A laboratory that grows single-crystal diamond needs a microwave plasma CVD system: a machine that holds a hydrogen and methane plasma over small diamond seeds, so that diamond builds up on them in runs of several days. One operator loads the seeds standing and watches the seeds and their temperature from outside. The machine then runs unattended, so it must stop itself on a gas or water leak, lost extraction or lost cooling.

The house gives 208 V three-phase, a 230 V socket, water at 20 °C and 3 bar, air at 5 bar, nitrogen, a 50 mm extraction duct, and four 6.35 mm gas tubes (hydrogen, methane, oxygen, nitrogen) that arrive at the rear 1820 mm over the floor.

The maker is a small builder of vacuum equipment. Its volume does not pay for moulds or dies, and two fitters build each machine.

| Target | Limit |
|---|---|
| Machines a year | 20 |
| Microwave power, continuous, 2.45 GHz | at least 5 kW |
| Seeds a run, each 5 × 5 mm | at least 8 |
| Seed temperature | 950 to 1150 °C |
| Working pressure, held automatically | 120 to 250 Torr |
| Pressure before gas is let in | 0.02 mbar or less |
| Hydrogen and methane flow | at least 800 and 80 sccm |
| Seed height adjustable during growth | at least 8 mm |
| Loading opening over the floor | 1100 to 1450 mm |
| Installed plan, instruments in any position | 2000 × 1400 mm |
| Doorway to pass, monitor off | 1100 × 2100 mm |
| Dry mass | 450 kg |
| Mains current | 40 A |
| Cooling water | 20 L/min |
| Fuel gas in the pump's exhaust | under 4% |
| Microwave leakage at 50 mm | under 5 mW/cm² |

The designer's answer:

**Where the plasma sits**

At 2.45 GHz the wavelength is 122.4 mm. I want the field strongest on the axis, over the seeds, which is the TM01 mode. In a round bore it needs 2.405 × 122.4 / π = 93.7 mm. The next TM mode starts at 149 mm, so a 140 mm bore carries TM01 and no higher TM mode.

The window can be a quartz jar over the seeds or a flat disc in the roof. A 130 mm jar would stand 25 mm from the edge of an 80 mm holder, beside the plasma for days. A disc lies 106 mm above the seeds, so I take the disc: 118 × 12 mm, over a 98 mm opening that still passes TM01. One atmosphere bends it to 1.19 × 0.101 × 59² / 12² = 2.9 MPa, under the 7 MPa or so usually allowed for quartz; the stress from heat is still to be worked out.

The chamber is a 304L tube, 140 bore and 148 outside, in a water jacket of 160 bore. Cooling pipe wound on the outside would have to dodge a door, a gauge port and four viewports; a jacket wets everything between them. If 3 kW reaches the 0.11 m² wall, 4 mm of stainless drops about 7 K. The jacket's water leaves through a channel in the top flange, beside the window's seal.

**Feeding in the power**

I choose a 6 kW magnetron. It draws 7.2 kV × 1.15 A = 8.3 kW, and 4.5 L/min through its head warms by at most 26 K.

Magnetron head, isolator, detector, tuner and transition add up to about 750 mm of length. Stood on end above the guide's axis at 1568 mm, they would reach 2316 mm and miss the doorway. So the guide runs level, from a head on a stand at the left to a converter over the reactor. With the converter lifted off and the clamp ring undone, the window comes out upward.

The main guide is WR340, 86.36 × 43.18 mm. A transition with a 48 mm quarter-wave step leads to WR284, where a copper antenna launches the round mode. Three screwed stubs with 25 mm stroke tune out reflection.

**Loading and moving the seeds**

Lowering the whole floor to load would mean eight screws and a large O-ring every run. A side door, 90 × 40 mm, lets the 80 mm holder through with 5 mm each side once the stage has dropped 30 mm. That slot would cut the wall's current, so an aluminium plug on the door fills it to within 0.5 mm above and below, where sprung contacts bridge the gap.

The stage travels from −30 to +5 mm. Its welded bellows has a mean diameter of 49 mm, so air pushes it up with 1886 mm² × 0.101 MPa = 190 N. A Tr12 × 2 screw at 30% efficiency turns 0.7 N m into about 660 N, and at that efficiency it locks itself. An air cylinder would give the force but not hold a height as the crystal thickens. Two 16 mm rods guide the carriage.

The holder is molybdenum with nine pockets. It stands on three small pads, 0.6 mm above the rest of a molybdenum spacer on the water-cooled copper cap. With hydrogen at about 0.4 W/m K, that gap is 0.0006 / (0.4 × 0.00503) = 0.3 K/W, so 3 kW lifts the holder about 900 K. How much heat the pads carry is uncertain.

**Holding the pressure and the gas**

At 1000 sccm and 100 Torr, choked hydrogen needs an opening of a few tenths of a square millimetre. A butterfly valve in a 24 mm pipe has 450 mm² and would work just off its seat. I use a needle with a 1:20 cone in a 3.5 mm PEEK seat, driven by a small linear stepper that follows the pressure gauge. A bypass of 22 mm bore serves for pumping down.

Full flow is 1.1 L/min of fuel gas. Into the pump I bleed 30 L/min of nitrogen: 1.1 / 31.1 = 3.5%. The gas joints under the worktop sit in an extracted box with a hydrogen detector.

Hydrogen, extraction, purge and leak sensors, panel switches and the stop button drop one safety relay, which cuts microwaves, gas and drives. Water flow, window air, window temperature, the shut door and a chamber under 600 mbar only permit microwaves. A lift left live at the open door could crush fingers with its 660 N, so the same permission holds in a relay that feeds the lift's driver. The controller therefore lowers the stage before it lets nitrogen in, and raises it once the chamber is pumped down.

**Cabinet and making**

The frame is slotted aluminium profile. A 40 × 40 rail has about 744 mm² of section, 2.0 kg/m; 40 × 40 × 3 steel tube weighs about 3.4 kg/m and needs a welding jig and paint. Slots also take screws wherever a bracket ends up. Pump, switchgear, gas and supply go below a 304 worktop, and the reactor stands on it.

At twenty a year, nearly everything I make comes from stock:

- **Chamber:** turned, with the ports of each wall cut in one five-axis set-up, then TIG welded. Tubes need 0.1 mm play in their holes.
- **Waveguide:** waveguide tube sawn long, brazed into milled flanges, then faced.
- **Panels, trays and boxes:** laser-cut, and most of them folded. A size across two folds scatters, so shims close the switchgear plate and rack panel.
- **Gas lines and water risers:** bent tube; bought hose carries most of the water.

I buy the magnetron, its supply, isolator, pump, valves other than the throttle, gauges, flow controllers, viewports, pyrometer, computer, switchgear, motors and bearings.

**Order of assembly**

Frame, worktop and stand come first, then the gas box and switchgear. The welded chamber is bolted down, and the stage is raised into it from below. Window, viewports, door and converter follow. The head is set on adjustable feet so that the guide's flanges meet without force. Then come the vacuum line, rear panels, water, air, supply, instruments and wiring, and last the covers and lift-off panels.

**Against the brief**

- Power: met, 6 kW rated.
- Seeds: met, nine.
- Seed temperature: to be tested, because of the pads; if it falls outside, their height must change.
- Working pressure: to be tested; I estimate needle lifts of 0.25 to 2.5 mm.
- Starting pressure: to be tested.
- Gas flow: met, 1000 and 100 sccm.
- Height adjustment: the lift gives 10 mm, from −5 to +5; growth near the top of it is to be tested. If −5 to +3 can't be cleared, the chamber's height has to change.
- Loading height: met, 1293 mm at the opening's middle.
- Plan: met, about 1800 mm wide with the pyrometer arm at full reach, and about 1230 mm deep with the monitor turned furthest forward; hoses have to bend within the 170 mm left.
- Doorway: met, 986 mm over supply handles and rear fittings, 1823 mm high, with monitor arm and mains cable off.
- Mass: met by estimate, 340 to 385 kg; to be weighed. The four castors carry 600 kg.
- Mains: met, 11 kW / (1.73 × 208 V) = 31 A.
- Water: 16 L/min planned, but not shown until the branches' flows are measured at 3 bar.
- Exhaust: met during growth by calculation, 3.5% at the full purge. The limit is reached at 1.1 / 0.04 − 1.1 = 26.4 L/min of nitrogen, so the purge switch must trip above that. Emptying the chamber after a run is to be tested: it has to go slowly through the throttle, as the open bypass would send out hydrogen far over 4%. Once fuel gas has flowed, the controller keeps the bypass valve shut, and the needle no further open than it last stood in growth, until the chamber is down to 2 mbar; it notes this in memory that outlasts a power cut. At 2 mbar the pump's 267 L/min carry 0.53 L/min of fuel gas: 0.53 / 30.53 = 1.7%.
- Leakage: to be tested. Each 16 mm viewport tube alone should take off about 70 dB.
- Automatic stops: not met yet; those in the model are to be tested by tripping each one. Not covered are methane, as the detector is a hydrogen one, and leaks of gas or water at the joints over the worktop, outside the head. A methane detector in the gas box, and detectors for both fuel gases and leak trays with sensors over the worktop, aren't in the model yet and must be added before release.
- Volume: open; no piece needs a mould or die of its own but the bellows, whose thin diaphragms are left to a bellows maker. Its size must be one he already has tools for, which I have yet to ask. The fitters' hours for 20 machines are also to be worked out.

Two weak spots remain. I estimate the field under the window at 0.06 of that on the seeds with the stage at −5, but 0.8 at +5. So the plasma must be lit low, and the top of the travel used with care. The controller lights it only at −5, and lifts the stage no further than testing has cleared; until then growth stays at −5. As it only counts the motor's steps, it finds the lower limit sensor afresh after every cut of the lift's supply, before it lights the plasma. And with the arm stretched out level, the 1.6 kg pyrometer hangs 300 mm from the shoulder: 4.7 N m, or about 6 with the arm's own weight, while a knob's pad on the journal would hold about 3. So shoulder and elbow have slit rings, whose knobs draw two ears together. Of 1250 N in the stud about 350 close the ring, and the lever to its far side makes 2500 N on the journal of the rest: 2 × 0.15 × 2500 × 0.012 = 9 N m. The shoulder is to be tested well above 6 N m; until then the operator has to let the arm down by hand.

The lift's relay, the controller's hold on bypass and needle, its limits on lighting and lifting, its search for the lower limit sensor and the shoulder's grip must all pass their tests before the machine is released, because each guards someone from harm.

design.py (build123d, millimetres) builds the pieces and their assembly, and ends with product, the parts list, where each made piece names the folder of its shop programs. Its other words: bodies: what moves as one, the first standing still; joins: how the copies of a body hold; joints: a tree, each at 0 in the pose drawn; after: joints that move first; holds_by: the pair that keeps a setting, or hand, or load; loose: taken away before the rest moves; stops: copies that meet at the end of a range; couples: gears, screws, belts and cables; springs: their two ends; order: each copy with the way it comes from, and how far; show: about six seconds of the product at work; comes_out: pulls right out; bends: pressed aside as the other moves; yearly: how many are made in a year; spec: the ratings, loads, sizes and flows of such a product; drives: what moves each axis; tools: tool points with their payload; unit: two parts of one bought reducer or screw; harnesses: wires and cables with their ends, holds and runs, cut to length. Part 1 of 9:

FILE: design.py
"""Microwave plasma CVD system for diamond, 6 kW at 2.45 GHz."""

from contextlib import contextmanager
from math import cos, radians, sin, tan

from build123d import *


# ---- Cabinet
WIDTH = 1400
DEPTH = 900
FRAME_LOW, FRAME_TOP = 100, 1110
RAIL, POST, POST_R, RAIL_THREAD = 40, 80, 50, 20
SLOT, SLOT_LIP, SLOT_WIDE, SLOT_DEEP = 8.2, 4.3, 20.8, 12.2
HALF_W, HALF_D = WIDTH / 2, DEPTH / 2
OPEN_X, OPEN_Y = HALF_W - POST, HALF_D - POST  # inner faces of the corner posts
OPEN_LOW, OPEN_TOP = FRAME_LOW + RAIL, FRAME_TOP - 2 * RAIL
RAIL_X, RAIL_Y = HALF_W - RAIL / 2, HALF_D - RAIL / 2  # middles of the outer rails
BEAM_Y = HALF_D - RAIL
MULLION_X = -25
BAY_LEFT, BAY_RIGHT = MULLION_X - RAIL / 2, MULLION_X + RAIL / 2
RACK_RAIL_Z = 860
RACK_UNDER, RACK_SILL = RACK_RAIL_Z - RAIL / 2, RACK_RAIL_Z + RAIL / 2
WORKTOP_T = 5
TABLE = FRAME_TOP + WORKTOP_T
REACTOR_X = 354
RACK_BEAMS = (-540, -175)
PUMP_BEAMS = (123, 383)
TOP_BEAMS = (-300, REACTOR_X - 130, REACTOR_X + 130)
LADDERS = {"Bottom rail": (OPEN_LOW, RACK_BEAMS + PUMP_BEAMS), "Rack rail": (RACK_SILL, RACK_BEAMS), "Top rail": (FRAME_TOP, TOP_BEAMS)}  # upper face and cross beams
KEY_HOLE = 7
BRACKETS, BRACKET_T, BRACKET_W = {"Angle bracket": (38, (24,)), "Gusset": (78, (24, 60))}, 5, 28  # leg and its screws
FLOOR_T, FLOOR_SIZE = 3, (1230, 730)
FLOOR = OPEN_LOW + FLOOR_T
FLOOR_SCREWS = [(x, y) for x in RACK_BEAMS + PUMP_BEAMS for y in (-330, 330)]
WORKTOP_SCREWS = [(x, y) for x in (-590, -100, 290, 590) for y in (-RAIL_Y, RAIL_Y)] + [(x, y) for x in TOP_BEAMS[1:] for y in (-110, 110)]
CORNER_PLATE, CORNER_PLATE_T, CORNER_SCREWS = 212, 12, (110, 185)
CASTOR_IN, CASTOR_HOLES, CASTOR_H = 168, 46, 75
FOOT_D, FOOT_H = 62, 26
PANEL_T, PANEL_RETURN, PANEL_GAP, PANEL_RELIEF = 1.5, 12, 2, 85
PULL, PULL_CUT, PULL_STUDS, PULL_DROP = (116, 58), (86, 34), 100, 133
PULLS_LEFT, PULLS_RIGHT, PULLS_SIDE = 394, 404, 480  # apart
CATCH_L, CATCH_IN, EARTH_TAB_Z = 64, (80, 125), 330
REAR_T, REAR_Z = 2, (105, 1065)
POWER_PANEL_X, SERVICE_PANEL_X = (-650, -44), (-40, 650)
POWER_PANEL_SCREWS = [(x, z) for x in (-590, -80) for z in (FRAME_LOW + 20, RACK_RAIL_Z, OPEN_TOP + 20)]
SERVICE_PANEL_SCREWS = [(x, z) for x in (40, 590) for z in (FRAME_LOW + 20, OPEN_TOP + 20)] + [(MULLION_X, 600), (OPEN_X + 20, 600)]

# ---- Stand
STAND_X, STAND_Y, STAND_H = (-540, -200), 380, 260
STAND_TOP = TABLE + STAND_H
STAND_POSTS = [(x, y) for x in STAND_X for y in (-STAND_Y, STAND_Y)]
DECK_T, DECK_Y = 6, (-360, 400)
DECK_SCREWS = [(x, y) for x in STAND_X for y in (-300, 300)]
# The slotted profiles: section and cut length
PROFILES = {"Corner post": (POST, POST, FRAME_TOP - FRAME_LOW), "Top rail": (2 * RAIL, RAIL, 2 * OPEN_X), "Top side rail": (2 * RAIL, RAIL, 2 * OPEN_Y),
            "Bottom rail": (RAIL, RAIL, 2 * OPEN_X), "Bottom side rail": (RAIL, RAIL, 2 * OPEN_Y), "Cross beam": (RAIL, RAIL, 2 * BEAM_Y),
            "Centre post": (RAIL, RAIL, OPEN_TOP - OPEN_LOW), "Rack rail": (RAIL, RAIL, BAY_LEFT + OPEN_X),
            "Stand post": (RAIL, RAIL, STAND_H), "Stand rail": (RAIL, RAIL, STAND_X[1] - STAND_X[0] - RAIL), "Stand side rail": (RAIL, RAIL, 2 * STAND_Y - RAIL)}

# ---- Microwave supply: 19 inch, 3U (IEC 60297)
RACK_X, RACK_W, RACK_H, RACK_HOLES = -356.5, 482.6, 132.5, (465, 57.15)
RACK_Z = RACK_SILL + 64
RACK_PANEL_SCREWS = (20, 75)  # over the rack rail
SUPPLY_CASE = (440, 600, 128)
SUPPLY_SOCKETS = [(0, -20), (45, -20), (100, -20), (170, -20), (185, 35)]  # head, filament, high voltage, mains and remote
SUPPLY_WATER, SUPPLY_BACK = -190, SUPPLY_CASE[1] + 24 - HALF_D  # push-in 10; the sockets' mouths
HIGH_VOLTAGE_PLUG_L = 55

# ---- Standard faces
G18, G14, G12 = 9.73, 13.16, 20.96  # ISO 228 pipe threads
FACE_SEAL = 14.29  # 1/4 face seal, 9/16-18
KF = {16: (30, 17.2, 20, 16), 25: (40, 26.2, 28, 24)}  # ISO 2861: outside, recess, tube, bore
KF_GAP, KF_RECESS, KF_ARM, KF_SEAT, KF_LUG = 3.9, 2.5, {16: 40, 25: 50}, {16: 18, 25: 28}, {16: 30, 25: 35}
CF_D, CF_T, CF_PCD, CF_WALL, CF_KNIFE, CF_GAP = 34, 7.5, 27, 21.4, 18.3, 0.3  # CF16, ISO 3669
WR340, WR284 = (86.36, 43.18), (72.14, 34.04)  # bores
TUBE_340, TUBE_284 = (96.36, 53.18, 5), (76.2, 38.1, 2)  # outside, corner radius
FLANGE_340, FLANGE_284 = (138, 95, 13), (114, 76, 12)  # CPR340, CPR284
BOLTS_340 = [(u, v) for u in (-34.14, 0, 34.14) for v in (-38.1, 38.1)] + [(u, v) for u in (-59.53, 59.53) for v in (-17.04, 17.04)]
BOLTS_284 = [(u, v) for u in (-32.54, 0, 32.54) for v in (-29.57, 29.57)] + [(u, v) for u in (-48.61, 48.61) for v in (-14.68, 14.68)]

# ---- Chamber: about the reactor's axis, heights over the floor
BORE, LINER_D = 140, 148
JACKET_D, JACKET_BORE = 164, 160
BASE_D, BASE_RIM, BASE_HUB, BASE_PCD = 206, 10, 176, 192
BASE_LOW, WALL_LOW, WALL_TOP, CHAMBER_TOP = 1100, 1133, 1380, 1434
TOP_D = 175
ROOF, APERTURE = 1403, 98
WINDOW_SEAT, WINDOW_D, WINDOW_T, WINDOW_BEVEL = 1416, 118, 12, 0.4
CLAMP_D, CLAMP_TOP, CLAMP_PCD = 142, 1450, 128
GAS_RING_D, GAS_RING_T, GAS_RING_SCREWS, GALLERY = 136, 3, (110, 8), (120, 132)  # it passes the weld beads with 2 a side; circle and count of its screws
ROOF_CHANNEL, ROOF_CHANNEL_TOP, ROOF_COVER, ROOF_COVER_T = (57, 379), 1415, (66, 379), 3  # degrees from end to end; the water enters past the first end of the cover
WINDOW_THERMOSTAT_Z, WINDOW_THERMOSTAT_PAD = 1422, (22, 1)  # spot face in the back of the top flange, level with the window
RISER_R, WATER_ANGLES, GAS_ANGLE, SPARE_ANGLE = 77, (-40, 38), 55, 219
BAFFLE_ANGLES = (24, 52)
WATER_TUBE, WATER_RISER_TOP, GAS_TUBE, GAS_WALL = 9.53, 1635, 6.35, 0.9
WINDOW_GROOVE, GALLERY_H, GAS_DRILL, WATER_DRILL = (102, 112, 2.2), 4, 2.5, 5  # for an O-ring 102 x 3.53
SLIP = 0.1  # play of what is welded or brazed into a hole
SOCKET, WATER_SOCKET, GAS_SOCKET = 5, 9.6, 6.4  # depth and bores for the tubes in the top flange
SPARE_TOP, GAS_STUB_TOP, GAS_LINE_Z = 1628, 1600, 1700
SEED_Z = 1310  # top of the holder
VIEW_TILT, VIEW_ANGLES, VIEW_FACE, VIEW_TUBE = 24, (0, 180, -46, -134), 116, 19
HOOD_H, COLLIMATOR_MOUTH = 20, (0, 16, 6)
GAUGE_PORT_Z, GAUGE_PORT_R, GAUGE_TILT = 1308, 126, 22

# ---- Door
DOOR_Z, DOOR_FACE, DOOR_T, DOOR_H, DOOR_X, DOOR_CHAMFER = 1293, -104, 16, 80, (-78, 86), 1.5
THROAT, THROAT_R, THROAT_WALL, THROAT_FLANGE = (90, 40), 8, 5, (126, 18, 78)
DOOR_SEAL, DOOR_SCREEN = (116, 66, 21), (100, 50, 13)  # middle lines of the two gaskets; the screen shields the seal
DOOR_PLUG_X, DOOR_PLUG_GAP, DOOR_PLUG_SCREWS, DOOR_PLUG_GRIP = (-43.5, 38), 0.5, (-23, 17), 22  # narrower on the side that swings
DOOR_CORD, DOVETAIL_ENTRY, DOVETAIL = 3.53, 6.2, (3, 6, 2.6)  # mouth, floor and depth of the grooves that keep them while the door is open
PLUG_CONTACT_R, PLUG_CONTACT, PLUG_GROOVE, PLUG_GROOVE_DEEP = 75, (242, 293), (228, 307), 2.4  # arcs about the reactor's axis, in degrees
THROAT_LEAD_IN = 1  # for the plug's contacts
HINGE_X, LATCH_X, PIVOT_Y = -96, 76, -96
HINGE_PIN, LATCH_PIN, PIN_PRESS, PIN_RUN = 8, 6, -0.02, 0.05  # and how their holes differ from them
EYE_SLOT, EYE_FLOORS = (20, 7.3), (PIVOT_Y + 7.5, PIVOT_Y + 3)
HINGE_BLOCK, HINGE_LUG, HINGE_HEEL = (34, 85), 40, 12
LEAF_T = 7
LEAF_SCREWS = [(-66, DOOR_Z - 10), (-66, DOOR_Z + 10)]
DOOR_SWING, LATCH_TURNS, KNOB_OFF_TURNS = 90, 3, 27
DOOR_SWITCH, DOOR_SWITCH_AT, DOOR_SWITCH_SCREWS = (20, 16, 20), (DOOR_FACE + 9, -28.5), (-5, 5)  # behind the door's free edge

# ---- Stage and lift
HOLDER_D, HOLDER_T, SPACER_T = 80, 6, 2.5
GAS_GAP, SPACER_PADS, SPACER_PAD_D = 0.6, (60, 3), 4  # under the holder; circle and count of the pads that keep it
HOLDER_GROOVE = (75, 2, 4)  # root and flanks, for the loading tongs
STAGE_D, SKIRT_D, SKIRT_H = 110, 137, 12
FINGERS_D, FINGERS_H, FINGER_LAND = 133, 8, 1.9  # root of their groove in the skirt; the lands that keep them in it
STAGE_TOP = SEED_Z - HOLDER_T + 1
STAGE_LOW, STAGE_SPLIT, STAGE_ROOM = 1242, 1292, 96
CHANNEL, CHANNEL_PITCH, CHANNEL_TURNS = (6, 4), 9, 5
STAGE_RANGE = (-30, 5)
STEM_D, STEM_END_D, STEM_BORE, FEED_D = 32, 25, 18, 12
BOTTOM_LOW, BOTTOM_PCD, BOTTOM_GROOVE = 1080, 162, (143, 151, 2.3)  # for an O-ring 143 x 3
BELLOWS = (59, 39, 70)
BELLOWS_FOLDS, BELLOWS_PLY, BELLOWS_FREE = 44, 0.13, 90
COLLAR_TOP = BOTTOM_LOW - BELLOWS[2]
COLLAR_D, COLLAR_T, COLLAR_PCD = 82, 14, 71
CARRIAGE_TOP, CARRIAGE_H = COLLAR_TOP - COLLAR_T, 70
CARRIAGE_LOW, CARRIAGE_X, CARRIAGE_W = CARRIAGE_TOP - CARRIAGE_H, (-44, 80), 160
STEM_LOW, FEED_LOW = CARRIAGE_TOP - 22, CARRIAGE_LOW + 22
CARRIAGE_BORES = ((42, CARRIAGE_TOP - 10), (23.1, STEM_LOW - 1.5), (STEM_BORE, CARRIAGE_LOW + 34), (FEED_D + 0.1, FEED_LOW), (9, CARRIAGE_LOW + 9))  # and their floors
FEED_GROOVE, FEED_SEAL_Z, BUSH_D, LEAD_NUT_D = (14.4, 2), FEED_LOW + 8, 28, 22
FEED_NOSE, FEED_FUNNEL = (11, 2), 16  # lead-ins: the tube's tip and its length, the mouth of its bore
STAGE_PORTS = (CARRIAGE_LOW + 14, CARRIAGE_LOW + 40)  # water in, water out
ROD_Y, ROD_D, ROD_FLATS, ROD_FLATS_Z, SCREW_X = 58, 16, 14, (5, 15), 58
ROD_SEAT = (ROD_D + 0.02, 3)  # bore and depth in the bottom flange
LIFT_PLATE_TOP, LIFT_PLATE_T, MOTOR_DROP, NEMA23, NEMA17 = 868, 20, 45, 47.14, 31
LIFT_PLATE_LOW = LIFT_PLATE_TOP - LIFT_PLATE_T
LIMIT_Y, LIMIT_Z = -45, (CARRIAGE_LOW + STAGE_RANGE[0] + 2, CARRIAGE_TOP + STAGE_RANGE[1] - 1)
VACUUM_SWITCH_X, VACUUM_SWITCH = 54, (24, 40)  # under the bottom flange

# ---- Vacuum line
PUMP_X, PUMP_FEET = sum(PUMP_BEAMS) / 2, [(x, y) for x in PUMP_BEAMS for y in (-61, 61)]
TRAY, TRAY_T, BUFFER_H = (560, 230, 20), 1.5, 20
PUMP_Z = FLOOR + TRAY_T + BUFFER_H
DROP_X, EXHAUST_X, PUMP_PORT_Z = PUMP_X - 187, PUMP_X - 100, PUMP_Z + 280
TRAP_L, FORELINE_HOSE_L, VACUUM_HOSE_L, THROTTLE_L, THROTTLE_BLOCK = 180, 150, 250, 180, (44, 60, 144)
THROTTLE_Z = PUMP_PORT_Z + TRAP_L + FORELINE_HOSE_L + 3 * KF_GAP + THROTTLE_L / 2
LINE_Z = THROTTLE_Z + THROTTLE_L / 2 + KF_GAP + KF_ARM[25]
CROSS_X = DROP_X + 2 * KF_ARM[25] + KF_GAP
PUMP_PORT_R, PUMP_PORT_FACE = 52, CROSS_X + KF_ARM[25] + KF_GAP - REACTOR_X
EXHAUST_Z, EXHAUST_PCD = PUMP_PORT_Z + KF_GAP + KF_ARM[25], 56
EXHAUST_Y = KF_ARM[25] + VACUUM_HOSE_L + 2 * KF_GAP
RELIEF_Y, RELIEF_L, RELIEF_ADAPTER_L = -KF_ARM[25] - KF_GAP - KF_ARM[16], 78, 42
VENT_FILTER_L, VENT_REGULATOR_AT = 42, (500, 960)
PUMP_EYE, PUMP_PURGE = (-25, 0, 250), (-45, 97, 200)
PUMP_HOOD_X, PUMP_HOOD_L, PUMP_HOOD_H = PUMP_X + 130, 290, 350  # over the motor
HANGER_SCREWS = [(DROP_X - 14, 55), (DROP_X + 14, 55)]
THROTTLE_BORES = ((11.98, 12), (9.1, 14.7), (7, 28), (6.5, 33), (4.5, 37))  # bush, O-ring, needle's room, seat, outlet
THROTTLE_SEAT = (6.58, 3.5, 5)  # outside before pressing, bore after it, length
BYPASS_Z, BYPASS_FACE, BYPASS_SOCKET, BYPASS_BORE = KF_ARM[25] + KF_GAP / 2, 55, 2, 22  # the full-bore way round the needle
THROTTLE_PORT_DEPTH, THROTTLE_WAY_D, THROTTLE_WAY_Y, THROTTLE_WAY_L = 52, 8, 7.5, 41
THROTTLE_MOUNT_L, THROTTLE_MOUNT_BORE, THROTTLE_WINDOW, THROTTLE_STROKE = 48, 12, 14, 10
NEEDLE_D, NEEDLE_TAPER, NEEDLE_CONE = 5.96, 1 / 20, (-2, 6)
NEEDLE_HEAD, NEEDLE_FLATS, NEEDLE_THREAD = (10, 14), 8, 11

# ---- Microwave path
GUIDE_Z = 1568
HEAD_X, HEAD_Z = (-514, -282), (1397, 1621)
HEAD_D, HEAD_WALL, HEAD_BASE_T, COVER_T = 340, 8, 8, 1.5
HEAD_FEET, HEAD_LIFT = [(x, y) for x in (-490, -306) for y in (-120, 150)], HEAD_Z[0] - STAND_TOP - DECK_T
COVER_SCREWS_Z, COVER_SCREWS_Y, HEAD_BASE_SCREWS = (1440, 1515, 1590), (-145, 145), (-140, 0, 120)
HEAD_SETTING = (2, 1)  # each way, along the guide and in height, so that its flanges meet without force
HEAD_VENT, HEAD_SLOTS = (-385, 1452), (14, 4, (17.5, 9))
HEAD_OUTLET_VENT_Z, VENT_BAFFLE_Z, VENT_BAFFLE = 1594, 1572, (208, 48, 16)  # in the cover's back
LAUNCHER_L, MAGNETRON_X, MAGNETRON_HOLES, MAGNETRON_PAD_T = 150, -405, (80, 116), 10
HATCH_X, HATCH_OPENING, HATCH, HATCH_HOLES = -391, (148, 140), (172, 172), (156, 156)  # the magnetron is lowered through the head's base, the deck and the shelf
HATCH_T, HATCH_SUMP, HATCH_PLAY, HATCH_PROBE = 8, 5, 4, (52, 20)
COUPLER_X, TUNER_X, TRANSITION_X, CONVERTER_X, CONVERTER_END = -162, -85, 142, 234, 426
STUB_X, STUB_PITCH, STUB_D, CHOKE_D, STUB_STROKE = 40, 38, 18, 10, 25
GUIDE_STEP = (79, 38.5, 48)  # in the transition
SHORT_T, SHORT_SPIGOT = 6, 6  # the spigot ends a quarter of the guide's wave behind the antenna
STUB_DEPTHS = (18, 10, 18)  # in the guide
STUB_BLOCK, BARREL, STUB_KNOB, PLUNGER_L = (126, 50, 41), (29, 32), (24, 14), 60
BARREL_LOCKS = [((k - 2.5) * STUB_PITCH / 2, -STUB_BLOCK[1] / 2, 8) for k in range(6)]  # a pair of screws keeps each barrel from turning with its stub
GUIDE_FLOOR, TUNER_LOW = GUIDE_Z - WR340[1] / 2, GUIDE_Z - TUBE_340[1] / 2
BARREL_TOP = TUNER_LOW - STUB_BLOCK[2]
BARREL_LOW = BARREL_TOP - BARREL[1]
STUB_L = GUIDE_FLOOR + STUB_STROKE - BARREL_LOW  # tip to knob
BRAKE_SCREW_L, STUB_BRAKE_Z, MATCH_BRAKE_Z = 10, -23, 10  # in the backs of the barrels and of the matching boss
CONVERTER_LOW, CONVERTER_TOP = GUIDE_Z - TUBE_284[1] / 2, GUIDE_Z + TUBE_284[1] / 2
CAN_D, CAN_NECK, CAN_STEP, CAN_FOOT, CAN_PCD, COAX_D = 108, 104, 1483, (130, 12), 119, 40
CAN_THROAT, CAN_THROAT_Z = 78, 1512  # quarter-wave step from the coaxial line to the round guide
ANTENNA_D, ANTENNA_TIP, SCREW_SLOT = 14, CAN_THROAT_Z - 30, (1.6, 2)
CAP_Z, CAP_D, CAP_DEPTH, MATCH_X, MATCH_CAP_D = (1625, 1673), 38, 21, -32, 22
MATCH_CAP_DEPTH = 30  # room for the screw when it is flush with the guide's wall
AIR_VALVE_Z, ARC_SENSOR_AT = 1528, (-50, -20)
AIR_LEVER_AT = (18, 0, 19)
PROBE_BOSS_H, PROBE_BOSSES = 6, {"Sensor boss": (16, 12, 2, 8, 0.75), "Detector boss": (20, 14, 5, 10, 1)}  # outside, spigot, guide's wall, thread, pitch
AIR_VALVE_INLET, AIR_PORT_DEPTH = (-20, 0, 35), 10
AIR_JET_D, AIR_JET_R, AIR_JET_TILT, AIR_JET_L = 3, 42, 20, 16  # from the step's face up to the valve's port; it blows at the window's middle
HEAD_INLET, HEAD_OUTLET, HEAD_BRANCH = (-105, 1575), (-20, 1441), (-130, 1500)  # y and z on the head's right wall
HEAD_SOCKETS = [(-90, 1436), (-55, 1462), (40, 1462), (-125, 1535), (100, 1495)]  # high voltage, control, filament, detector, arc sensor
HEAD_SOCKET_THREADS = (16, 16, 16, 12, 12)  # cable glands (EN 60423), pitch 1.5
HEAD_EARTH_AT = (145, 1425)

# ---- Gas
GAS_STICKS, GAS_Y, GAS_TOP = (-110, -60, -10, 40), 372.8, 1820
GAS_FEED = (92, 235)
GAS_AXIS, UNION_L, VALVE_L, FILTER_L, MFC_L, CHECK_L, GAS_STUB_L = 12.7, 30, 57, 76, 124, 70, 28  # bead to bead
GAS_STUB_HEXAGON = (16, 15.7, 22)  # across flats; from and to, behind the bead
BULKHEAD_UP, BULKHEAD_DOWN = 22, 30
GAS_VALVE_Z = FRAME_TOP - BULKHEAD_DOWN - UNION_L - VALVE_L / 2
FILTER_Z = GAS_VALVE_Z - (VALVE_L + FILTER_L) / 2
MFC_Z = FILTER_Z - (FILTER_L + MFC_L) / 2
STICK_FOOT = MFC_Z - MFC_L / 2 - CHECK_L
MAIN_VALVE_Z = STICK_FOOT + UNION_L + VALVE_L / 2
GAS_FOOT_W, GAS_FOOT_T = 48, 2  # the slotted feet of valves and flow controllers
GAS_BOX_X, GAS_BOX_Y, GAS_BOX_Z = (-148, 150), (205, BEAM_Y), (660, FRAME_TOP - 1)
GAS_PLATE_T, GAS_PLATE_POSTS = 3, [(x, z) for x in (-133, 118) for z in (735, 965)]
GAS_BOX_SCREWS = [(-85, OPEN_TOP + 20), (120, OPEN_TOP + 20), (MULLION_X, 695)]
GAS_BOX_GROMMETS = [(-85, 268), (15, 268)]  # cable and air
GAS_MANIFOLD_BORE, GAS_MANIFOLD_END = 8, 12
GAS_DUCT_D, GAS_DUCT_AT = 50, (85, 995)
GAS_GUARDS, GAS_GUARD_D, GAS_GUARD_L = {"Hydrogen detector": (330, 1040), "Exhaust switch": (330, 940)}, 50, 40  # y and z on the box's right wall

# ---- Water and air
HOSE_D, HOSE_BORE = 14, 8
MANIFOLD_X, MANIFOLD_Z, MANIFOLD_L, MANIFOLD_SCREWS, BRANCHES = 400, (680, 800), 240, [(-100, -13), (100, 13)], (-75, -25, 25, 75)  # feed and return
MANIFOLD_BORE = (18, MANIFOLD_L / 2 - BRANCHES[0] + 8)
REGULATOR_AT, WINDOW_AIR_PORT, PILOTS_AT, PILOT_SCREWS = (560, 480), (-21, -10, 22), (330, 500), 140
AIR_SWITCH_L, PURGE_AT, CHILLER_SOCKET_AT, LEAK_SENSOR_AT = 45, (250, 360), (160, 300), (0, 70)
LEAK_TRAY, LEAK_PROBE_D = (140, 16), 16  # width and rim; the probe's thread
LEAK_TRAY_L, LEAK_TRAY_TAB, LEAK_TRAY_BACK, LEAK_TRAY_PROBE = 265, 30, 45, (45, -48)  # between its walls, and beyond them
MANIFOLD_TRAY_AT, SUPPLY_TRAY_AT = (MANIFOLD_X - 130, HALF_D - LEAK_TRAY[0] / 2, 565), (-525, SUPPLY_BACK - 23, RACK_SILL)
LEAK_TRAY_NUTS, LEAK_TRAY_SCREWS = [(22, 32), (242, 32)], [(RAIL_Y - SUPPLY_TRAY_AT[1], y) for y in (-50, -10)]  # in its back and in its tab
ENTRY = ((-175, -45), (45, 115))
GROMMET_HOLE, GROMMET_BORE = 25, 19
HEAD_GROMMETS, GAUGE_GROMMET, TIE_MOUNT_H = [(-255, 300), (-340, 300), (-380, 300)], (175, -60), 5
EARTH_GROMMET, DOOR_GROMMET = (-245, 345), (438, 96)
TABLE_GROMMETS = [(385, 250), (420, 250), (285, 125), (330, 140), (-255, -200), *HEAD_GROMMETS, GAUGE_GROMMET, EARTH_GROMMET, DOOR_GROMMET]  # first: two hoses, spectrometer, window air, button box
FLOOR_GROMMETS = [(290, -345), (455, -345), (0, 175)]  # the last, for the leak sensor
AIR_DUCT_D, AIR_DUCT_LEAN, AIR_DUCT_AT = 29, 17, (168, 155)  # and where it passes the worktop
AIR_DUCT_WALL, AIR_DUCT_BEND, AIR_DUCT_GROMMET = 2, 60, (44, 38)
AIR_BARB_D, AIR_BARB_L, AIR_BARB_BORE = 25.4, 24, 20  # for a 1 inch hose
AIR_BOSS_ANGLE, AIR_BOSS_Z, AIR_BOSS_D, AIR_BOSS_L = 120, 1526, 28, 46
AIR_BOSS_HOLE, AIR_BOSS_SEAT, AIR_BOSS_PORT, AIR_CHOKE = 20, (30, 2.5), 16, 15  # hole and spot face in the can; depth of its G1/2; its bore
AIR_ELBOW_BARB = (16, 0, 20)  # its foot
AIR_NIPPLE_AT, AIR_NIPPLE_FLANGE, AIR_NIPPLE_PCD = (275, 985), (54, 6), 42

# ---- Pyrometer and its arm
PYROMETER, PYROMETER_START, PYROMETER_RISE = (174, 84), 140, 16  # finned length and side; distance from the seeds; body's axis over the optical one
ARM_JOINTS = [(613, 1180), (637, 1294), (660, 1370)]
ARM_D, ARM_T, ARM_JOURNAL, ARM_ROD = 54, 18, 24, 14
ARM_FOOT, ARM_FOOT_SCREWS = (63, 50, 20), 44
ARM_KNOB_STUDS, ARM_SWINGS = (25, 25, 20), (90, 126, 46)

# ---- Operator's side
BUTTON_BOX_X, BUTTON_BOX_Z, BUTTON_BOX_D = (-288, -213), (1193, 1335), 70
STOP_AT, LAMP_AT, OFF_AT, ON_AT = (-252, 1300), (-252, 1250), (-265, 1221), (-239, 1221)
BUTTON_GLAND_IN = 55  # behind the plate
BUTTON_SCREWS = [(x, z) for x in (-281, -227) for z in (1203, 1325)]
MONITOR, MONITOR_AT, MONITOR_YAW = (390, 220), (-555, -574, 1398), 50
MONITOR_PIVOT = 62  # behind the screen
SHELF_X, SHELF_Y, SHELF_Z = (-518, -305), (-310, 60), 1267
SHELF_LEGS = [(-470, -298), (-485, 48), (-340, -298), (-325, 48)]
SHELF_NOTCH = (116, 144)  # for the magnetron
COMPUTER, COMPUTER_AT = (185, 200, 148), (-380, -175)  # its depth
SPECTROMETER, SPECTROMETER_AT = (198, 140, 60), (92, -180)
READOUT, READOUT_AT = (78, 110, 82), (41, -195)
MOUSE, MOUSE_AT, SEED_JAR_AT = (92, 58, 37), (-17, -360), (-490, -335)
SEED_DISH, SEED_DISH_AT = (70, 17), (300, -300)

# ---- Switchgear
SWITCHGEAR_X, SWITCHGEAR_Y, SWITCHGEAR_T = (-600, -70), -150, 4
SWITCHGEAR_SCREW_Y = SWITCHGEAR_Y + 20
SWITCHGEAR_MIDDLE, SWITCHGEAR_W = sum(SWITCHGEAR_X) / 2, SWITCHGEAR_X[1] - SWITCHGEAR_X[0]
SWITCHGEAR_BOX_Z, SWITCHGEAR_BOX_D, SWITCHGEAR_LID_LIP = (180, 829), 160, 22
SWITCHGEAR_LID_SCREWS = [(10 - SWITCHGEAR_BOX_D, z) for z in (260, 505, 750)]  # these and the entries: y from the plate's face
CABLE_ENTRY, CABLE_ENTRY_Y = (76, 32), -48  # in the right wall, at the ends of the three lower ducts
FEED_ENTRY, SUPPLY_ENTRY, EARTH_ENTRY, THROTTLE_ENTRY, FLOOR_ENTRY = (-38, 805), (-88, 600), (-38, 205), (-112, 670), (-345, -105)
SWITCHGEAR_SHIM, RACK_SHIM = 2, 1  # chosen at assembly, as a size over two folds holds no closer
DIN_X, DIN_ROWS, DUCT_ROWS = (-545, -85), (700, 500, 300), (805, 600, 400, 205)
BOARD, BOARD_AT, BOARD_T, BOARD_R, BOARD_HOLE = (160, 100), (-175, 300), 1.6, 2, 3.2
# The boards' sockets: place, and nets from pin 1 on
INTERLOCK_PLUGS = {
    "J1": ((16.5, 41), ("BOARD_24V", "0V", "SAFE_24V", "BOARD_24V", "MIRROR_A", "MIRROR_B")),
    "J2": ((-43, 41), ("GAS_1", "GAS_2", "GAS_3", "GAS_4", "MAIN_GAS", "ISOLATION", "VENT", "GENERATOR_ON", "PUMP_ON", "FLOW_OK", "PERMIT", "BYPASS")),
    "J3": ((50, 41), ("GENERATOR_COIL", "0V", "MIRROR_A", "MIRROR_LINK", "PERMIT", "0V", "MIRROR_LINK", "MIRROR_B", "PUMP_ON", "0V")),
    "J4": ((-48, -41), ("SENSOR_24V", "FLOW_1", "FLOW_1", "FLOW_2", "FLOW_2", "FLOW_3", "FLOW_3", "FLOW_4", "FLOW_4", "FLOW_OK")),
    "J5": ((-6, -34), ("SENSOR_24V", "DOOR_A", "0V", "DOOR_B", "FLOW_OK", "WINDOW_COOL", "WINDOW_COOL", "READY")),
    "J6": ((38, -41), ("GAS_1", "GAS_2", "GAS_3", "GAS_4", "MAIN_GAS", "ISOLATION", "VENT_COIL", "GAS_RETURN", "0V", "BYPASS")),
}
HEAD_PLUGS = {
    "J1": ((28, -22), ("HEAD_24V", "HEAD_0V", "ARC", "REFLECTED", "SIGNAL_0V", "ANODE_COOL", "COVER_A", "COVER_B")),
    "J2": ((-34, 3), ("DETECTOR", "HEAD_0V")),
    "J3": ((-30, -27), ("HEAD_LOAD", "HEAD_0V")),
    "J4": ((-10, -27), ("HEAD_LOAD", "HEAD_0V", "ARC_SENSE")),
    "J5": ((8, -27), ("HEAD_LOAD", "ANODE_COOL")),
    "J6": ((-26, 28), ("COVER_A", "COVER_B")),
}
FILTER_FAN_AT, FILTER_FAN_CUT, FILTER_FAN_HOLES = (-250, 330), 177, 188
MAINS_GLAND_AT, MAIN_SWITCH_AT = (-480, 230), (-480, 670)
INLET_COVER, INLET_COVER_Z, INLET_COVER_OUTLETS = (140, 110, 20), (170, 795), (200, 768)  # width, depth and flange; heights of the earth wire and of the feed
INLET_COVER_SCREWS = [(x, z) for x in (-81, 81) for z in (220, 720)]

RIGHT, LEFT, BACK, FRONT, UP, DOWN = Vector(1, 0, 0), Vector(-1, 0, 0), Vector(0, 1, 0), Vector(0, -1, 0), Vector(0, 0, 1), Vector(0, 0, -1)
STANDING = (Align.CENTER, Align.CENTER, Align.MIN)
CUT = Mode.SUBTRACT
PITCH = {3: 0.5, 4: 0.7, 5: 0.8, 6: 1, 8: 1.25, 10: 1.5, 12: 1.75, G18: 0.907, G14: 1.337, G12: 1.814, FACE_SEAL: 1.411}
CLEAR = {3: 3.4, 4: 4.5, 5: 5.5, 6: 6.6, 8: 9, 10: 11, 12: 13}


# ======== Features that many pieces share

def at(point, z=UP, x=None):
    """A place with its origin at point, its z along z and its x along x."""
    z = Vector(z).normalized()
    x = Vector(x) if x is not None else RIGHT if abs(z.X) < 0.9 else BACK
    return Location(Plane(point, x_dir=x - z * x.dot(z), z_dir=z))


def spot(place, x=0, y=0, z=0):
    return (place * Pos(x, y, z)).position


def way(place, along=UP):
    return spot(place, *along) - place.position


def polar(r, angle, z=0):
    return Vector(r * cos(radians(angle)), r * sin(radians(angle)), z)


def circle(d, count, z=0, start=0):
    return [polar(d / 2, start + 360 * k / count, z) for k in range(count)]


def arc(r, start, end):
    return Edge.make_three_point_arc(*[polar(r, angle) for angle in (start, (start + end) / 2, end)])


def corners(w, h, z=0):
    return [Vector(x * w / 2, y * h / 2, z) for x in (-1, 1) for y in (-1, 1)]


def block(x, y, z, mode=Mode.ADD, r=0, along=Axis.Z):
    """A box between limits (one number: that size, centred), with the edges along one axis rounded."""
    (x0, x1), (y0, y1), (z0, z1) = [sorted(v) if isinstance(v, (tuple, list)) else (-v / 2, v / 2) for v in (x, y, z)]
    box = Solid.make_box(x1 - x0, y1 - y0, z1 - z0, Plane((x0, y0, z0)))
    add(box.fillet(r, box.edges().filter_by(along)) if r else box, mode=mode)


def bosses(d, length, points=((0, 0, 0),), along=UP, mode=Mode.ADD):
    with Locations(*[at(p, along) for p in points]):
        Cylinder(d / 2, length, align=STANDING, mode=mode)


def holes(d, depth, points=((0, 0, 0),), along=UP):
    bosses(d, depth, points, along, CUT)


def drilled(d, depth, point, along):
    """A deep blind hole that ends in the drill's point."""
    turned((0, 0), (d, 0), (d, depth), (0, depth + 0.3 * d), place=at(point, along), mode=CUT)


def countersunk(d, depth, points, face=UP):
    with Locations(*[at(p, face) for p in points]):
        CounterSinkHole(CLEAR[d] / 2, 1.12 * d, depth, 90)


def hexagon(flats, length, point=(0, 0, 0), along=UP, mode=Mode.ADD):
    with BuildSketch(Plane(at(point, along))) as outline:
        RegularPolygon(flats / 2, 6, major_radius=False)
    extrude(outline.sketch, length, mode=mode)


def turned(*profile, place=Location(), mode=Mode.ADD):
    """Revolves a closed list of (diameter, z) about the z of place."""
    with BuildSketch(Plane(place * Plane.XZ.location)) as section:
        Polygon(*[(d / 2, z) for d, z in profile], align=None)
    revolve(section.sketch, Axis(place.position, way(place)), mode=mode)


def stud(d, shoulder, tip, pitch=None):
    """The profile of a male thread, from its shoulder over a relief to its chamfered tip."""
    pitch, out = pitch or PITCH[d], 1 if tip > shoulder else -1
    neck, start = d - 1.6 * pitch, shoulder + out * 2 * pitch
    return [(neck, shoulder), (neck, start), (d, start), (d, tip - out * 0.8 * pitch), (neck, tip)]


def prism(outline, length, plane=Plane.XY, mode=Mode.ADD):
    with BuildSketch(plane) as section:
        Polygon(*outline, align=None)
    extrude(section.sketch, length, dir=plane.z_dir, mode=mode)


def folded(middle, t, width, plane):
    """Sheet of thickness t along a middle line, bent with an inside radius of t; width is centred on the plane."""
    with BuildSketch(plane) as section:
        with BuildLine():
            FilletPolyline(*middle, radius=1.5 * t)
        trace(line_width=t)
    extrude(section.sketch, width / 2, dir=plane.z_dir, both=True)


def tube_along(path, d, bore):
    with BuildSketch(Plane(path @ 0, z_dir=path % 0)) as section:
        Circle(d / 2)
        if bore:
            Circle(bore / 2, mode=CUT)
    sweep(section.sketch, path)


def bent_tube(points, d, wall, radius):
    with BuildPart() as tube:
        with BuildLine() as path:
            FilletPolyline(*points, radius=radius)
        tube_along(path.wire(), d, d - 2 * wall)
    return tube.part


def plain_ring(d, bore, height):
    with BuildPart() as ring:
        Cylinder(d / 2, height, align=STANDING)
        Cylinder(bore / 2, height, align=STANDING, mode=CUT)
    return ring.part


# ======== Standard parts

CAP_HEAD = {3: (5.5, 2.5), 4: (7, 3), 5: (8.5, 4), 6: (10, 5), 8: (13, 6), 12: (18, 10)}  # ISO 4762: head, key
BUTTON_HEAD = {3: (5.7, 2), 4: (7.6, 2.5), 5: (9.5, 3), 6: (10.5, 4), 8: (14, 5)}  # ISO 7380: head, key
NUT = {3: (5.5, 2.4), 4: (7, 3.2), 5: (8, 4.7), 6: (10, 5.2), 8: (13, 6.8), 12: (18, 10.8)}  # ISO 4032: flats, height


def make_cap_screw(d, length):
    head, key = CAP_HEAD[d]
    with BuildPart() as screw:
        turned((0, -length), (d, -length), (d, 0), (head, 0), (head, 0.9 * d), (head - 0.2 * d, d), (0, d))
        hexagon(key, 0.55 * d, (0, 0, d), DOWN, CUT)
    return screw.part


def make_button_screw(d, length):
    head, key = BUTTON_HEAD[d]
    with BuildPart() as screw:
        with BuildSketch(Plane.XZ):
            with BuildLine():
                Polyline((0.4 * d, 0.55 * d), (0, 0.55 * d), (0, -length), (d / 2, -length), (d / 2, 0), (head / 2, 0), (head / 2, 0.08 * d))
                RadiusArc((0.4 * d, 0.55 * d), (head / 2, 0.08 * d), d)
            make_face()
        revolve(axis=Axis.Z)
        hexagon(key, 0.35 * d, (0, 0, 0.55 * d), DOWN, CUT)
    return screw.part


def make_countersunk_screw(d, length):
    with BuildPart() as screw:
        turned((0, -length), (d, -length), (d, -0.62 * d), (2.24 * d, 0), (0, 0))
        hexagon(BUTTON_HEAD[d][1], 0.44 * d, along=DOWN, mode=CUT)
    return screw.part


def make_vented_screw(d, length):
    """Its bore lets the air out of a blind hole in the vacuum."""
    with BuildPart() as screw:
        add(make_countersunk_screw(d, length))
        holes(1, length, along=DOWN)
    return screw.part


def make_set_screw(d, length):
    with BuildPart() as screw:
        turned((0, -length), (0.6 * d, -length), (d, 0.2 * d - length), (d, 0), (0, 0))
        hexagon(d / 2, d / 2, along=DOWN, mode=CUT)
    return screw.part


def make_nut(d, height=None):
    with BuildPart() as nut:
        hexagon(NUT[d][0], height or NUT[d][1])
        holes(d, NUT[d][1])
    return nut.part


def make_thin_nut(d):
    return make_nut(d, d / 2)


def make_lock_nut(d):
    flats, height = NUT[d]
    with BuildPart() as nut:
        hexagon(flats, height)
        bosses(flats - 0.5, d + 1.5)
        holes(d, d + 1.5)
    return nut.part


CLINCH = {4: (7.9, 2, 5.4), 6: (11, 4, 8.7)}  # body, its height, shank


def make_clinch_nut(d):
    body, height, shank = CLINCH[d]
    with BuildPart() as nut:
        turned((d, -0.9), (shank, -0.9), (shank, 0), (body, 0), (body, height), (d, height))
    return nut.part


STANDOFFS = {"Board standoff": (3, 10, 6), "Gas plate spacer": (4, 18, 6), "Motor spacer": (5, MOTOR_DROP, 10)}  # thread, length, tail


def standoff(d, length, tail):
    """Male below z = 0, female at the top."""
    with BuildPart() as post:
        hexagon(NUT[d][0], length)
        bosses(d, tail, along=DOWN)
        holes(d, 2 * d + 1, [(0, 0, length)], DOWN)
    return post.part


def make_dowel(d, length):
    with BuildPart() as pin:
        Cylinder(d / 2, length, align=STANDING)
        chamfer(pin.edges().filter_by(GeomType.CIRCLE), 0.1 * d)
    return pin.part


def make_eye_bolt():
    """DIN 580 M8."""
    with BuildPart() as bolt:
        turned((0, -13), (8, -13), (8, 0), (20, 0), (20, 3), (5, 6), (0, 6))
        with Locations(at((0, 0, 18.5), BACK)):
            Torus(14, 4)
    return bolt.part


def make_o_ring(bore, cord):
    with BuildPart() as ring:
        Torus((bore + cord) / 2, cord / 2)
    return ring.part


# ======== Frame and panels

def slotted(outline, slots, cores, core_d, voids, name):
    """Extrudes a frame profile, slot 8. slots: the middle of a 40 cell and the side that opens."""
    r = RAIL / 2
    half = [(SLOT / 2 + 0.8, r), (SLOT / 2, r - 0.8), (SLOT / 2, r - SLOT_LIP), (SLOT_WIDE / 2, r - SLOT_LIP), (SLOT_WIDE / 2, 12.4), (5.8, r - SLOT_DEEP)]
    with BuildSketch() as section:
        add(outline)
        with Locations(*[Location((x, y), side - 90) for x, y, side in slots]):
            Polygon(*half[::-1], *[(-u, v) for u, v in half], align=None, mode=CUT)
        with Locations(*cores):
            Circle(core_d / 2, mode=CUT)
        for void in voids:
            Polygon(*void, align=None, mode=CUT)
    extrude(section.sketch, PROFILES[name][2])


def corner_void(x, y):
    return [(x - 2.5, y - 2.5), (x + 2.5, y - 2.5), (x + 2.5, y + 2.5), (x - 2.5, y + 2.5)]


def rail_40(name):
    with BuildSketch() as outline:
        RectangleRounded(RAIL, RAIL, 2)
    with BuildPart() as rail:
        slotted(outline.sketch, [(0, 0, side) for side in (0, 90, 180, 270)], [(0, 0)], 6.8, [corner_void(p.X, p.Y) for p in corners(30.5, 30.5)], name)
    return rail.part


def rail_80(name):
    r = RAIL / 2
    with BuildSketch() as outline:
        RectangleRounded(2 * RAIL, RAIL, 2)
    middle = [(7.5, 17.5), (-7.5, 17.5), (-7.5, 11), (-12.5, 6), (-12.5, -6), (-7.5, -11), (-7.5, -17.5), (7.5, -17.5), (7.5, -11), (12.5, -6), (12.5, 6), (7.5, 11)]
    with BuildPart() as rail:
        slotted(outline.sketch, [(r, 0, 0), (-r, 0, 180)] + [(x, 0, side) for x in (-r, r) for side in (90, 270)], [(-r, 0), (r, 0)], 6.8,
                [middle] + [corner_void(p.X, p.Y) for p in corners(70.5, 30.5)], name)
    return rail.part


def make_corner_post():
    r = RAIL / 2
    with BuildSketch() as outline:
        Rectangle(POST, POST)
        fillet(outline.vertices().sort_by(lambda v: v.X + v.Y)[-1], POST_R)
    bow = [polar(POST_R - 3, angle) + Vector(RAIL - POST_R, RAIL - POST_R) for angle in range(5, 86, 10)]
    hollow = [(p.X, p.Y) for p in bow] + [(-7, 29), (-10, 25), (-10, 12), (-26, 11), (-31, 7), (-37, 7), (-37, -7), (-31, -7), (-26, -11), (-11, -11), (-11, -26), (-7, -31),
                                          (-7, -37), (7, -37), (7, -31), (11, -26), (12, -10), (25, -10), (29, -7)]
    with BuildPart() as post:
        slotted(outline.sketch, [(-r, r, 90), (r, -r, 0), (-r, r, 180), (r, -r, 270), (-r, -r, 180), (-r, -r, 270)], [(-r, r), (r, -r), (-r, -r)], 10.2,
                [hollow, corner_void(-35.25, 35.25), corner_void(35.25, -35.25), corner_void(-35.25, -35.25)], "Corner post")
        holes(12, 45, [(-r, r, 0), (r, -r, 0)])  # M12 for the foot and the corner plate
    return post.part


def key_holes(name):
    """Where a key reaches the screws whose heads lie in this rail's slots: start, way and depth."""
    high = PROFILES[name][0]
    across = [(((high - RAIL) / 2, RAIL / 2, OPEN_X + x), FRONT, RAIL) for x in LADDERS[name][1]]
    return across if name == "Rack rail" else across + [((high / 2, 0, OPEN_X + MULLION_X), LEFT, high)]


def ladder_rail(name, stock):
    with BuildPart() as rail:
        add(stock)
        for start, along, depth in key_holes(name):
            holes(KEY_HOLE, depth, [start], along)
    return rail.part


def tapped_rail(name):
    stock = rail_40(name)
    with BuildPart() as rail:
        add(stock)
        holes(8, RAIL_THREAD)
        holes(8, RAIL_THREAD, [(0, 0, PROFILES[name][2])], DOWN)
    return rail.part


def make_top_rail():
    return ladder_rail("Top rail", rail_80("Top rail"))


def make_top_side_rail():
    return rail_80("Top side rail")


def make_bottom_rail():
    return ladder_rail("Bottom rail", rail_40("Bottom rail"))


def make_bottom_side_rail():
    return rail_40("Bottom side rail")


def make_cross_beam():
    return tapped_rail("Cross beam")


def make_centre_post():
    return tapped_rail("Centre post")


def make_rack_rail():
    return ladder_rail("Rack rail", rail_40("Rack rail"))


def make_stand_side_rail():
    return rail_40("Stand side rail")


def make_stand_rail():
    return tapped_rail("Stand rail")


def make_stand_post():
    stock = rail_40("Stand post")
    with BuildPart() as post:
        add(stock)
        holes(8, RAIL_THREAD)
        holes(CLEAR[8], RAIL, [(RAIL / 2, 0, STAND_H - RAIL / 2)], LEFT)
        holes(14, 14, [(RAIL / 2, 0, STAND_H - RAIL / 2)], LEFT)
    return post.part


def make_corner_plate():
    """The cabinet's outer corner is the origin."""
    with BuildPart() as plate:
        with BuildSketch() as plan:
            Rectangle(CORNER_PLATE, CORNER_PLATE, align=Align.MAX)
            fillet(plan.vertices().sort_by(lambda v: v.X + v.Y)[-1], POST_R)
        extrude(amount=CORNER_PLATE_T)
        holes(CLEAR[12], CORNER_PLATE_T, [(-60, -20, 0), (-20, -60, 0)])
        holes(CLEAR[6], CORNER_PLATE_T, [p for s in CORNER_SCREWS for p in ((-s, -20, 0), (-20, -s, 0))])
        holes(6, CORNER_PLATE_T, [p - Vector(CASTOR_IN, CASTOR_IN) for p in corners(CASTOR_HOLES, CASTOR_HOLES)])
    return plate.part


def make_floor_plate():
    with BuildPart() as plate:
        block(*FLOOR_SIZE, (0, FLOOR_T), r=5)
        holes(CLEAR[6], FLOOR_T, FLOOR_SCREWS + PUMP_FEET + [(x, SWITCHGEAR_SCREW_Y) for x in RACK_BEAMS])
        holes(GROMMET_HOLE, FLOOR_T, FLOOR_GROMMETS)
        holes(30, FLOOR_T, [LEAK_SENSOR_AT])
    return plate.part


def make_worktop():
    with BuildPart() as top:
        block(WIDTH, DEPTH, (0, WORKTOP_T), r=POST_R)
        holes(BASE_HUB + 1, WORKTOP_T, [(REACTOR_X, 0)])
        block(*ENTRY, (0, WORKTOP_T), CUT, r=20)
        holes(GROMMET_HOLE, WORKTOP_T, TABLE_GROMMETS)
        holes(AIR_DUCT_GROMMET[0], WORKTOP_T, [AIR_DUCT_AT])
        holes(15, WORKTOP_T, [(x, GAS_Y) for x in GAS_STICKS] + [GAS_FEED])
        holes(CLEAR[8], WORKTOP_T, STAND_POSTS)
        holes(CLEAR[6], WORKTOP_T, [(ARM_JOINTS[0][0] + s * ARM_FOOT_SCREWS / 2, -ARM_T) for s in (-1, 1)])
        holes(CLEAR[4], WORKTOP_T, SHELF_LEGS)
        holes(6, WORKTOP_T, [p + Vector(REACTOR_X, 0) for p in circle(BASE_PCD, 6)])
        countersunk(6, WORKTOP_T, [(x, y, WORKTOP_T) for x, y in WORKTOP_SCREWS + HANGER_SCREWS])
    return top.part


def make_deck():
    with BuildPart() as deck:
        block((STAND_X[0] - RAIL / 2, STAND_X[1] + RAIL / 2), DECK_Y, (0, DECK_T), r=3)
        countersunk(6, DECK_T, [(x, y, DECK_T) for x, y in DECK_SCREWS])
        with Locations((HATCH_X, 0)):
            block(HATCH[0] + 2 * HATCH_PLAY, HATCH[1] + 2 * HATCH_PLAY, (0, DECK_T), CUT, r=8)
        with BuildSketch():
            with Locations(*HEAD_FEET):
                SlotOverall(CLEAR[6] + 2 * HEAD_SETTING[0], CLEAR[6])
        extrude(amount=DECK_T, mode=CUT)
    return deck.part


def lift_off_panel(opening, height, pulls):
    """The outer face lies on z = 0, the lower edge on y = 0. The returns stop short of the frame's brackets."""
    w, h, t = opening - 2 * PANEL_GAP, height - PANEL_GAP, PANEL_T
    with BuildPart() as panel:
        block(w, (0, h), (-t, 0), r=2)
        for s in (-1, 1):  # bend reliefs
            block((s * w / 2, s * (w / 2 - 3 * t)), (PANEL_RELIEF - t, h - PANEL_RELIEF + t), (-t, 0), CUT)
            block(w - 2 * PANEL_RELIEF + 2 * t, (h / 2 + s * h / 2, h / 2 + s * (h / 2 - 3 * t)), (-t, 0), CUT)
        folded([((t - w) / 2, -PANEL_RETURN), ((t - w) / 2, -t / 2), ((w - t) / 2, -t / 2), ((w - t) / 2, -PANEL_RETURN)], t, h - 2 * PANEL_RELIEF, Plane.XZ.offset(-h / 2))
        folded([(t / 2, -PANEL_RETURN), (t / 2, -t / 2), (h - t / 2, -t / 2), (h - t / 2, -PANEL_RETURN)], t, w - 2 * PANEL_RELIEF, Plane.YZ)
        for x in (-pulls / 2, pulls / 2):
            with Locations((x, height - PULL_DROP)):
                block(*PULL_CUT, (-t, 0), CUT, r=3)
                holes(CLEAR[4], t, [(-PULL_STUDS / 2, 0), (PULL_STUDS / 2, 0)], DOWN)
    return panel.part


def make_left_panel():
    return lift_off_panel(BAY_LEFT + OPEN_X, RACK_UNDER - OPEN_LOW, PULLS_LEFT)


def make_right_panel():
    return lift_off_panel(OPEN_X - BAY_RIGHT, OPEN_TOP - OPEN_LOW, PULLS_RIGHT)


def make_side_panel():
    return lift_off_panel(2 * OPEN_Y, OPEN_TOP - OPEN_LOW, PULLS_SIDE)

def make_rack_panel():
    """In the cabinet's x; y is the height over the rack rail."""
    t, h = PANEL_T, OPEN_TOP - RACK_SILL - 1
    fold, right = h - PANEL_RELIEF, BAY_LEFT - RACK_SHIM
    with BuildPart() as panel:
        block((3 * t - OPEN_X, right - 3 * t), (0, h), (-t, 0))
        block((-OPEN_X, right), (fold + t, h), (-t, 0))
        folded([(t / 2 - OPEN_X, -32), (t / 2 - OPEN_X, -t / 2), (right - t / 2, -t / 2), (right - t / 2, -32)], t, fold, Plane.XZ.offset(-fold / 2))
        holes(CLEAR[6], WIDTH, [(-HALF_W, y, -RAIL / 2) for y in RACK_PANEL_SCREWS], RIGHT)
        with Locations((RACK_X, RACK_Z - RACK_SILL)):
            block(SUPPLY_CASE[0] + 4, SUPPLY_CASE[2] + 3, (-t, 0), CUT)
            holes(CLINCH[6][2], t, corners(*RACK_HOLES), DOWN)
    return panel.part


def shim(screws_at, t):
    with BuildPart() as strip:
        block((screws_at[0] - 10, screws_at[1] + 10), 20, (0, t), r=3)
        holes(CLEAR[6], t, [(x, 0) for x in screws_at])
    return strip.part


def make_rack_shim():
    return shim(RACK_PANEL_SCREWS, RACK_SHIM)


def make_switchgear_shim():
    return shim(RACK_BEAMS, SWITCHGEAR_SHIM)


def vent_slots(centre, columns, rows, length, width, pitch, t, plane=Plane.XY):
    with BuildSketch(plane) as slots:
        with Locations(centre):
            with GridLocations(*pitch, columns, rows):
                SlotOverall(length, width)
    extrude(slots.sketch, t, both=True, mode=CUT)


def make_power_panel():
    with BuildPart() as panel:
        block(POWER_PANEL_X, REAR_Z, (-REAR_T, 0), r=3)
        holes(CLEAR[6], REAR_T, POWER_PANEL_SCREWS, DOWN)
        vent_slots((RACK_X, RACK_Z), 6, 7, 60, 6, (70, 14), REAR_T)
        with Locations(FILTER_FAN_AT):
            block(FILTER_FAN_CUT, FILTER_FAN_CUT, (-REAR_T, 0), CUT)
            holes(CLINCH[4][2], REAR_T, corners(FILTER_FAN_HOLES, FILTER_FAN_HOLES), DOWN)
        holes(32.5, REAR_T, [MAINS_GLAND_AT], DOWN)
        holes(22.5, REAR_T, [MAIN_SWITCH_AT], DOWN)
        holes(CLEAR[5], REAR_T, [(MAIN_SWITCH_AT[0] + x, z) for x, z in INLET_COVER_SCREWS], DOWN)
    return panel.part


def make_service_panel():
    with BuildPart() as panel:
        block(SERVICE_PANEL_X, REAR_Z, (-REAR_T, 0), r=3)
        holes(CLEAR[6], REAR_T, SERVICE_PANEL_SCREWS + [(MANIFOLD_X + u, z + v) for u, v in MANIFOLD_SCREWS for z in MANIFOLD_Z], DOWN)
        holes(32, REAR_T, [(MANIFOLD_X, z) for z in MANIFOLD_Z], DOWN)
        with Locations((EXHAUST_X, EXHAUST_Z)):
            holes(42, REAR_T, along=DOWN)
            holes(CLEAR[5], REAR_T, circle(EXHAUST_PCD, 4, start=45), DOWN)
        holes(GAS_DUCT_D + 4, REAR_T, [GAS_DUCT_AT], DOWN)
        holes(16.5, REAR_T, [PURGE_AT, VENT_REGULATOR_AT, CHILLER_SOCKET_AT], DOWN)
        holes(CLEAR[4], REAR_T, [(MANIFOLD_TRAY_AT[0] + x, MANIFOLD_TRAY_AT[2] + z) for x, z in LEAK_TRAY_NUTS], DOWN)
        with Locations(AIR_NIPPLE_AT):
            holes(26, REAR_T, along=DOWN)
            holes(CLEAR[4], REAR_T, circle(AIR_NIPPLE_PCD, 2), DOWN)
        with Locations(REGULATOR_AT):
            holes(22, REAR_T, along=DOWN)
            holes(CLEAR[4], REAR_T, [(-15, 0), (15, 0)], DOWN)
        with Locations(PILOTS_AT):
            holes(CLEAR[4], REAR_T, [(-PILOT_SCREWS / 2, 0), (PILOT_SCREWS / 2, 0)], DOWN)
    return panel.part


def cast_bracket(name):
    (leg, screws), t = BRACKETS[name], BRACKET_T
    with BuildPart() as bracket:
        prism([(0, 0), (leg, 0), (leg, t), (t, leg), (0, leg)], BRACKET_W, Plane.XZ.offset(-BRACKET_W / 2))
        block((t, leg), BRACKET_W - 6, (t, leg), CUT)
        holes(CLEAR[6], t, [(s, 0, 0) for s in screws])
        holes(CLEAR[6], t, [(0, 0, s) for s in screws], RIGHT)
    return bracket.part


def make_angle_bracket():
    return cast_bracket("Angle bracket")
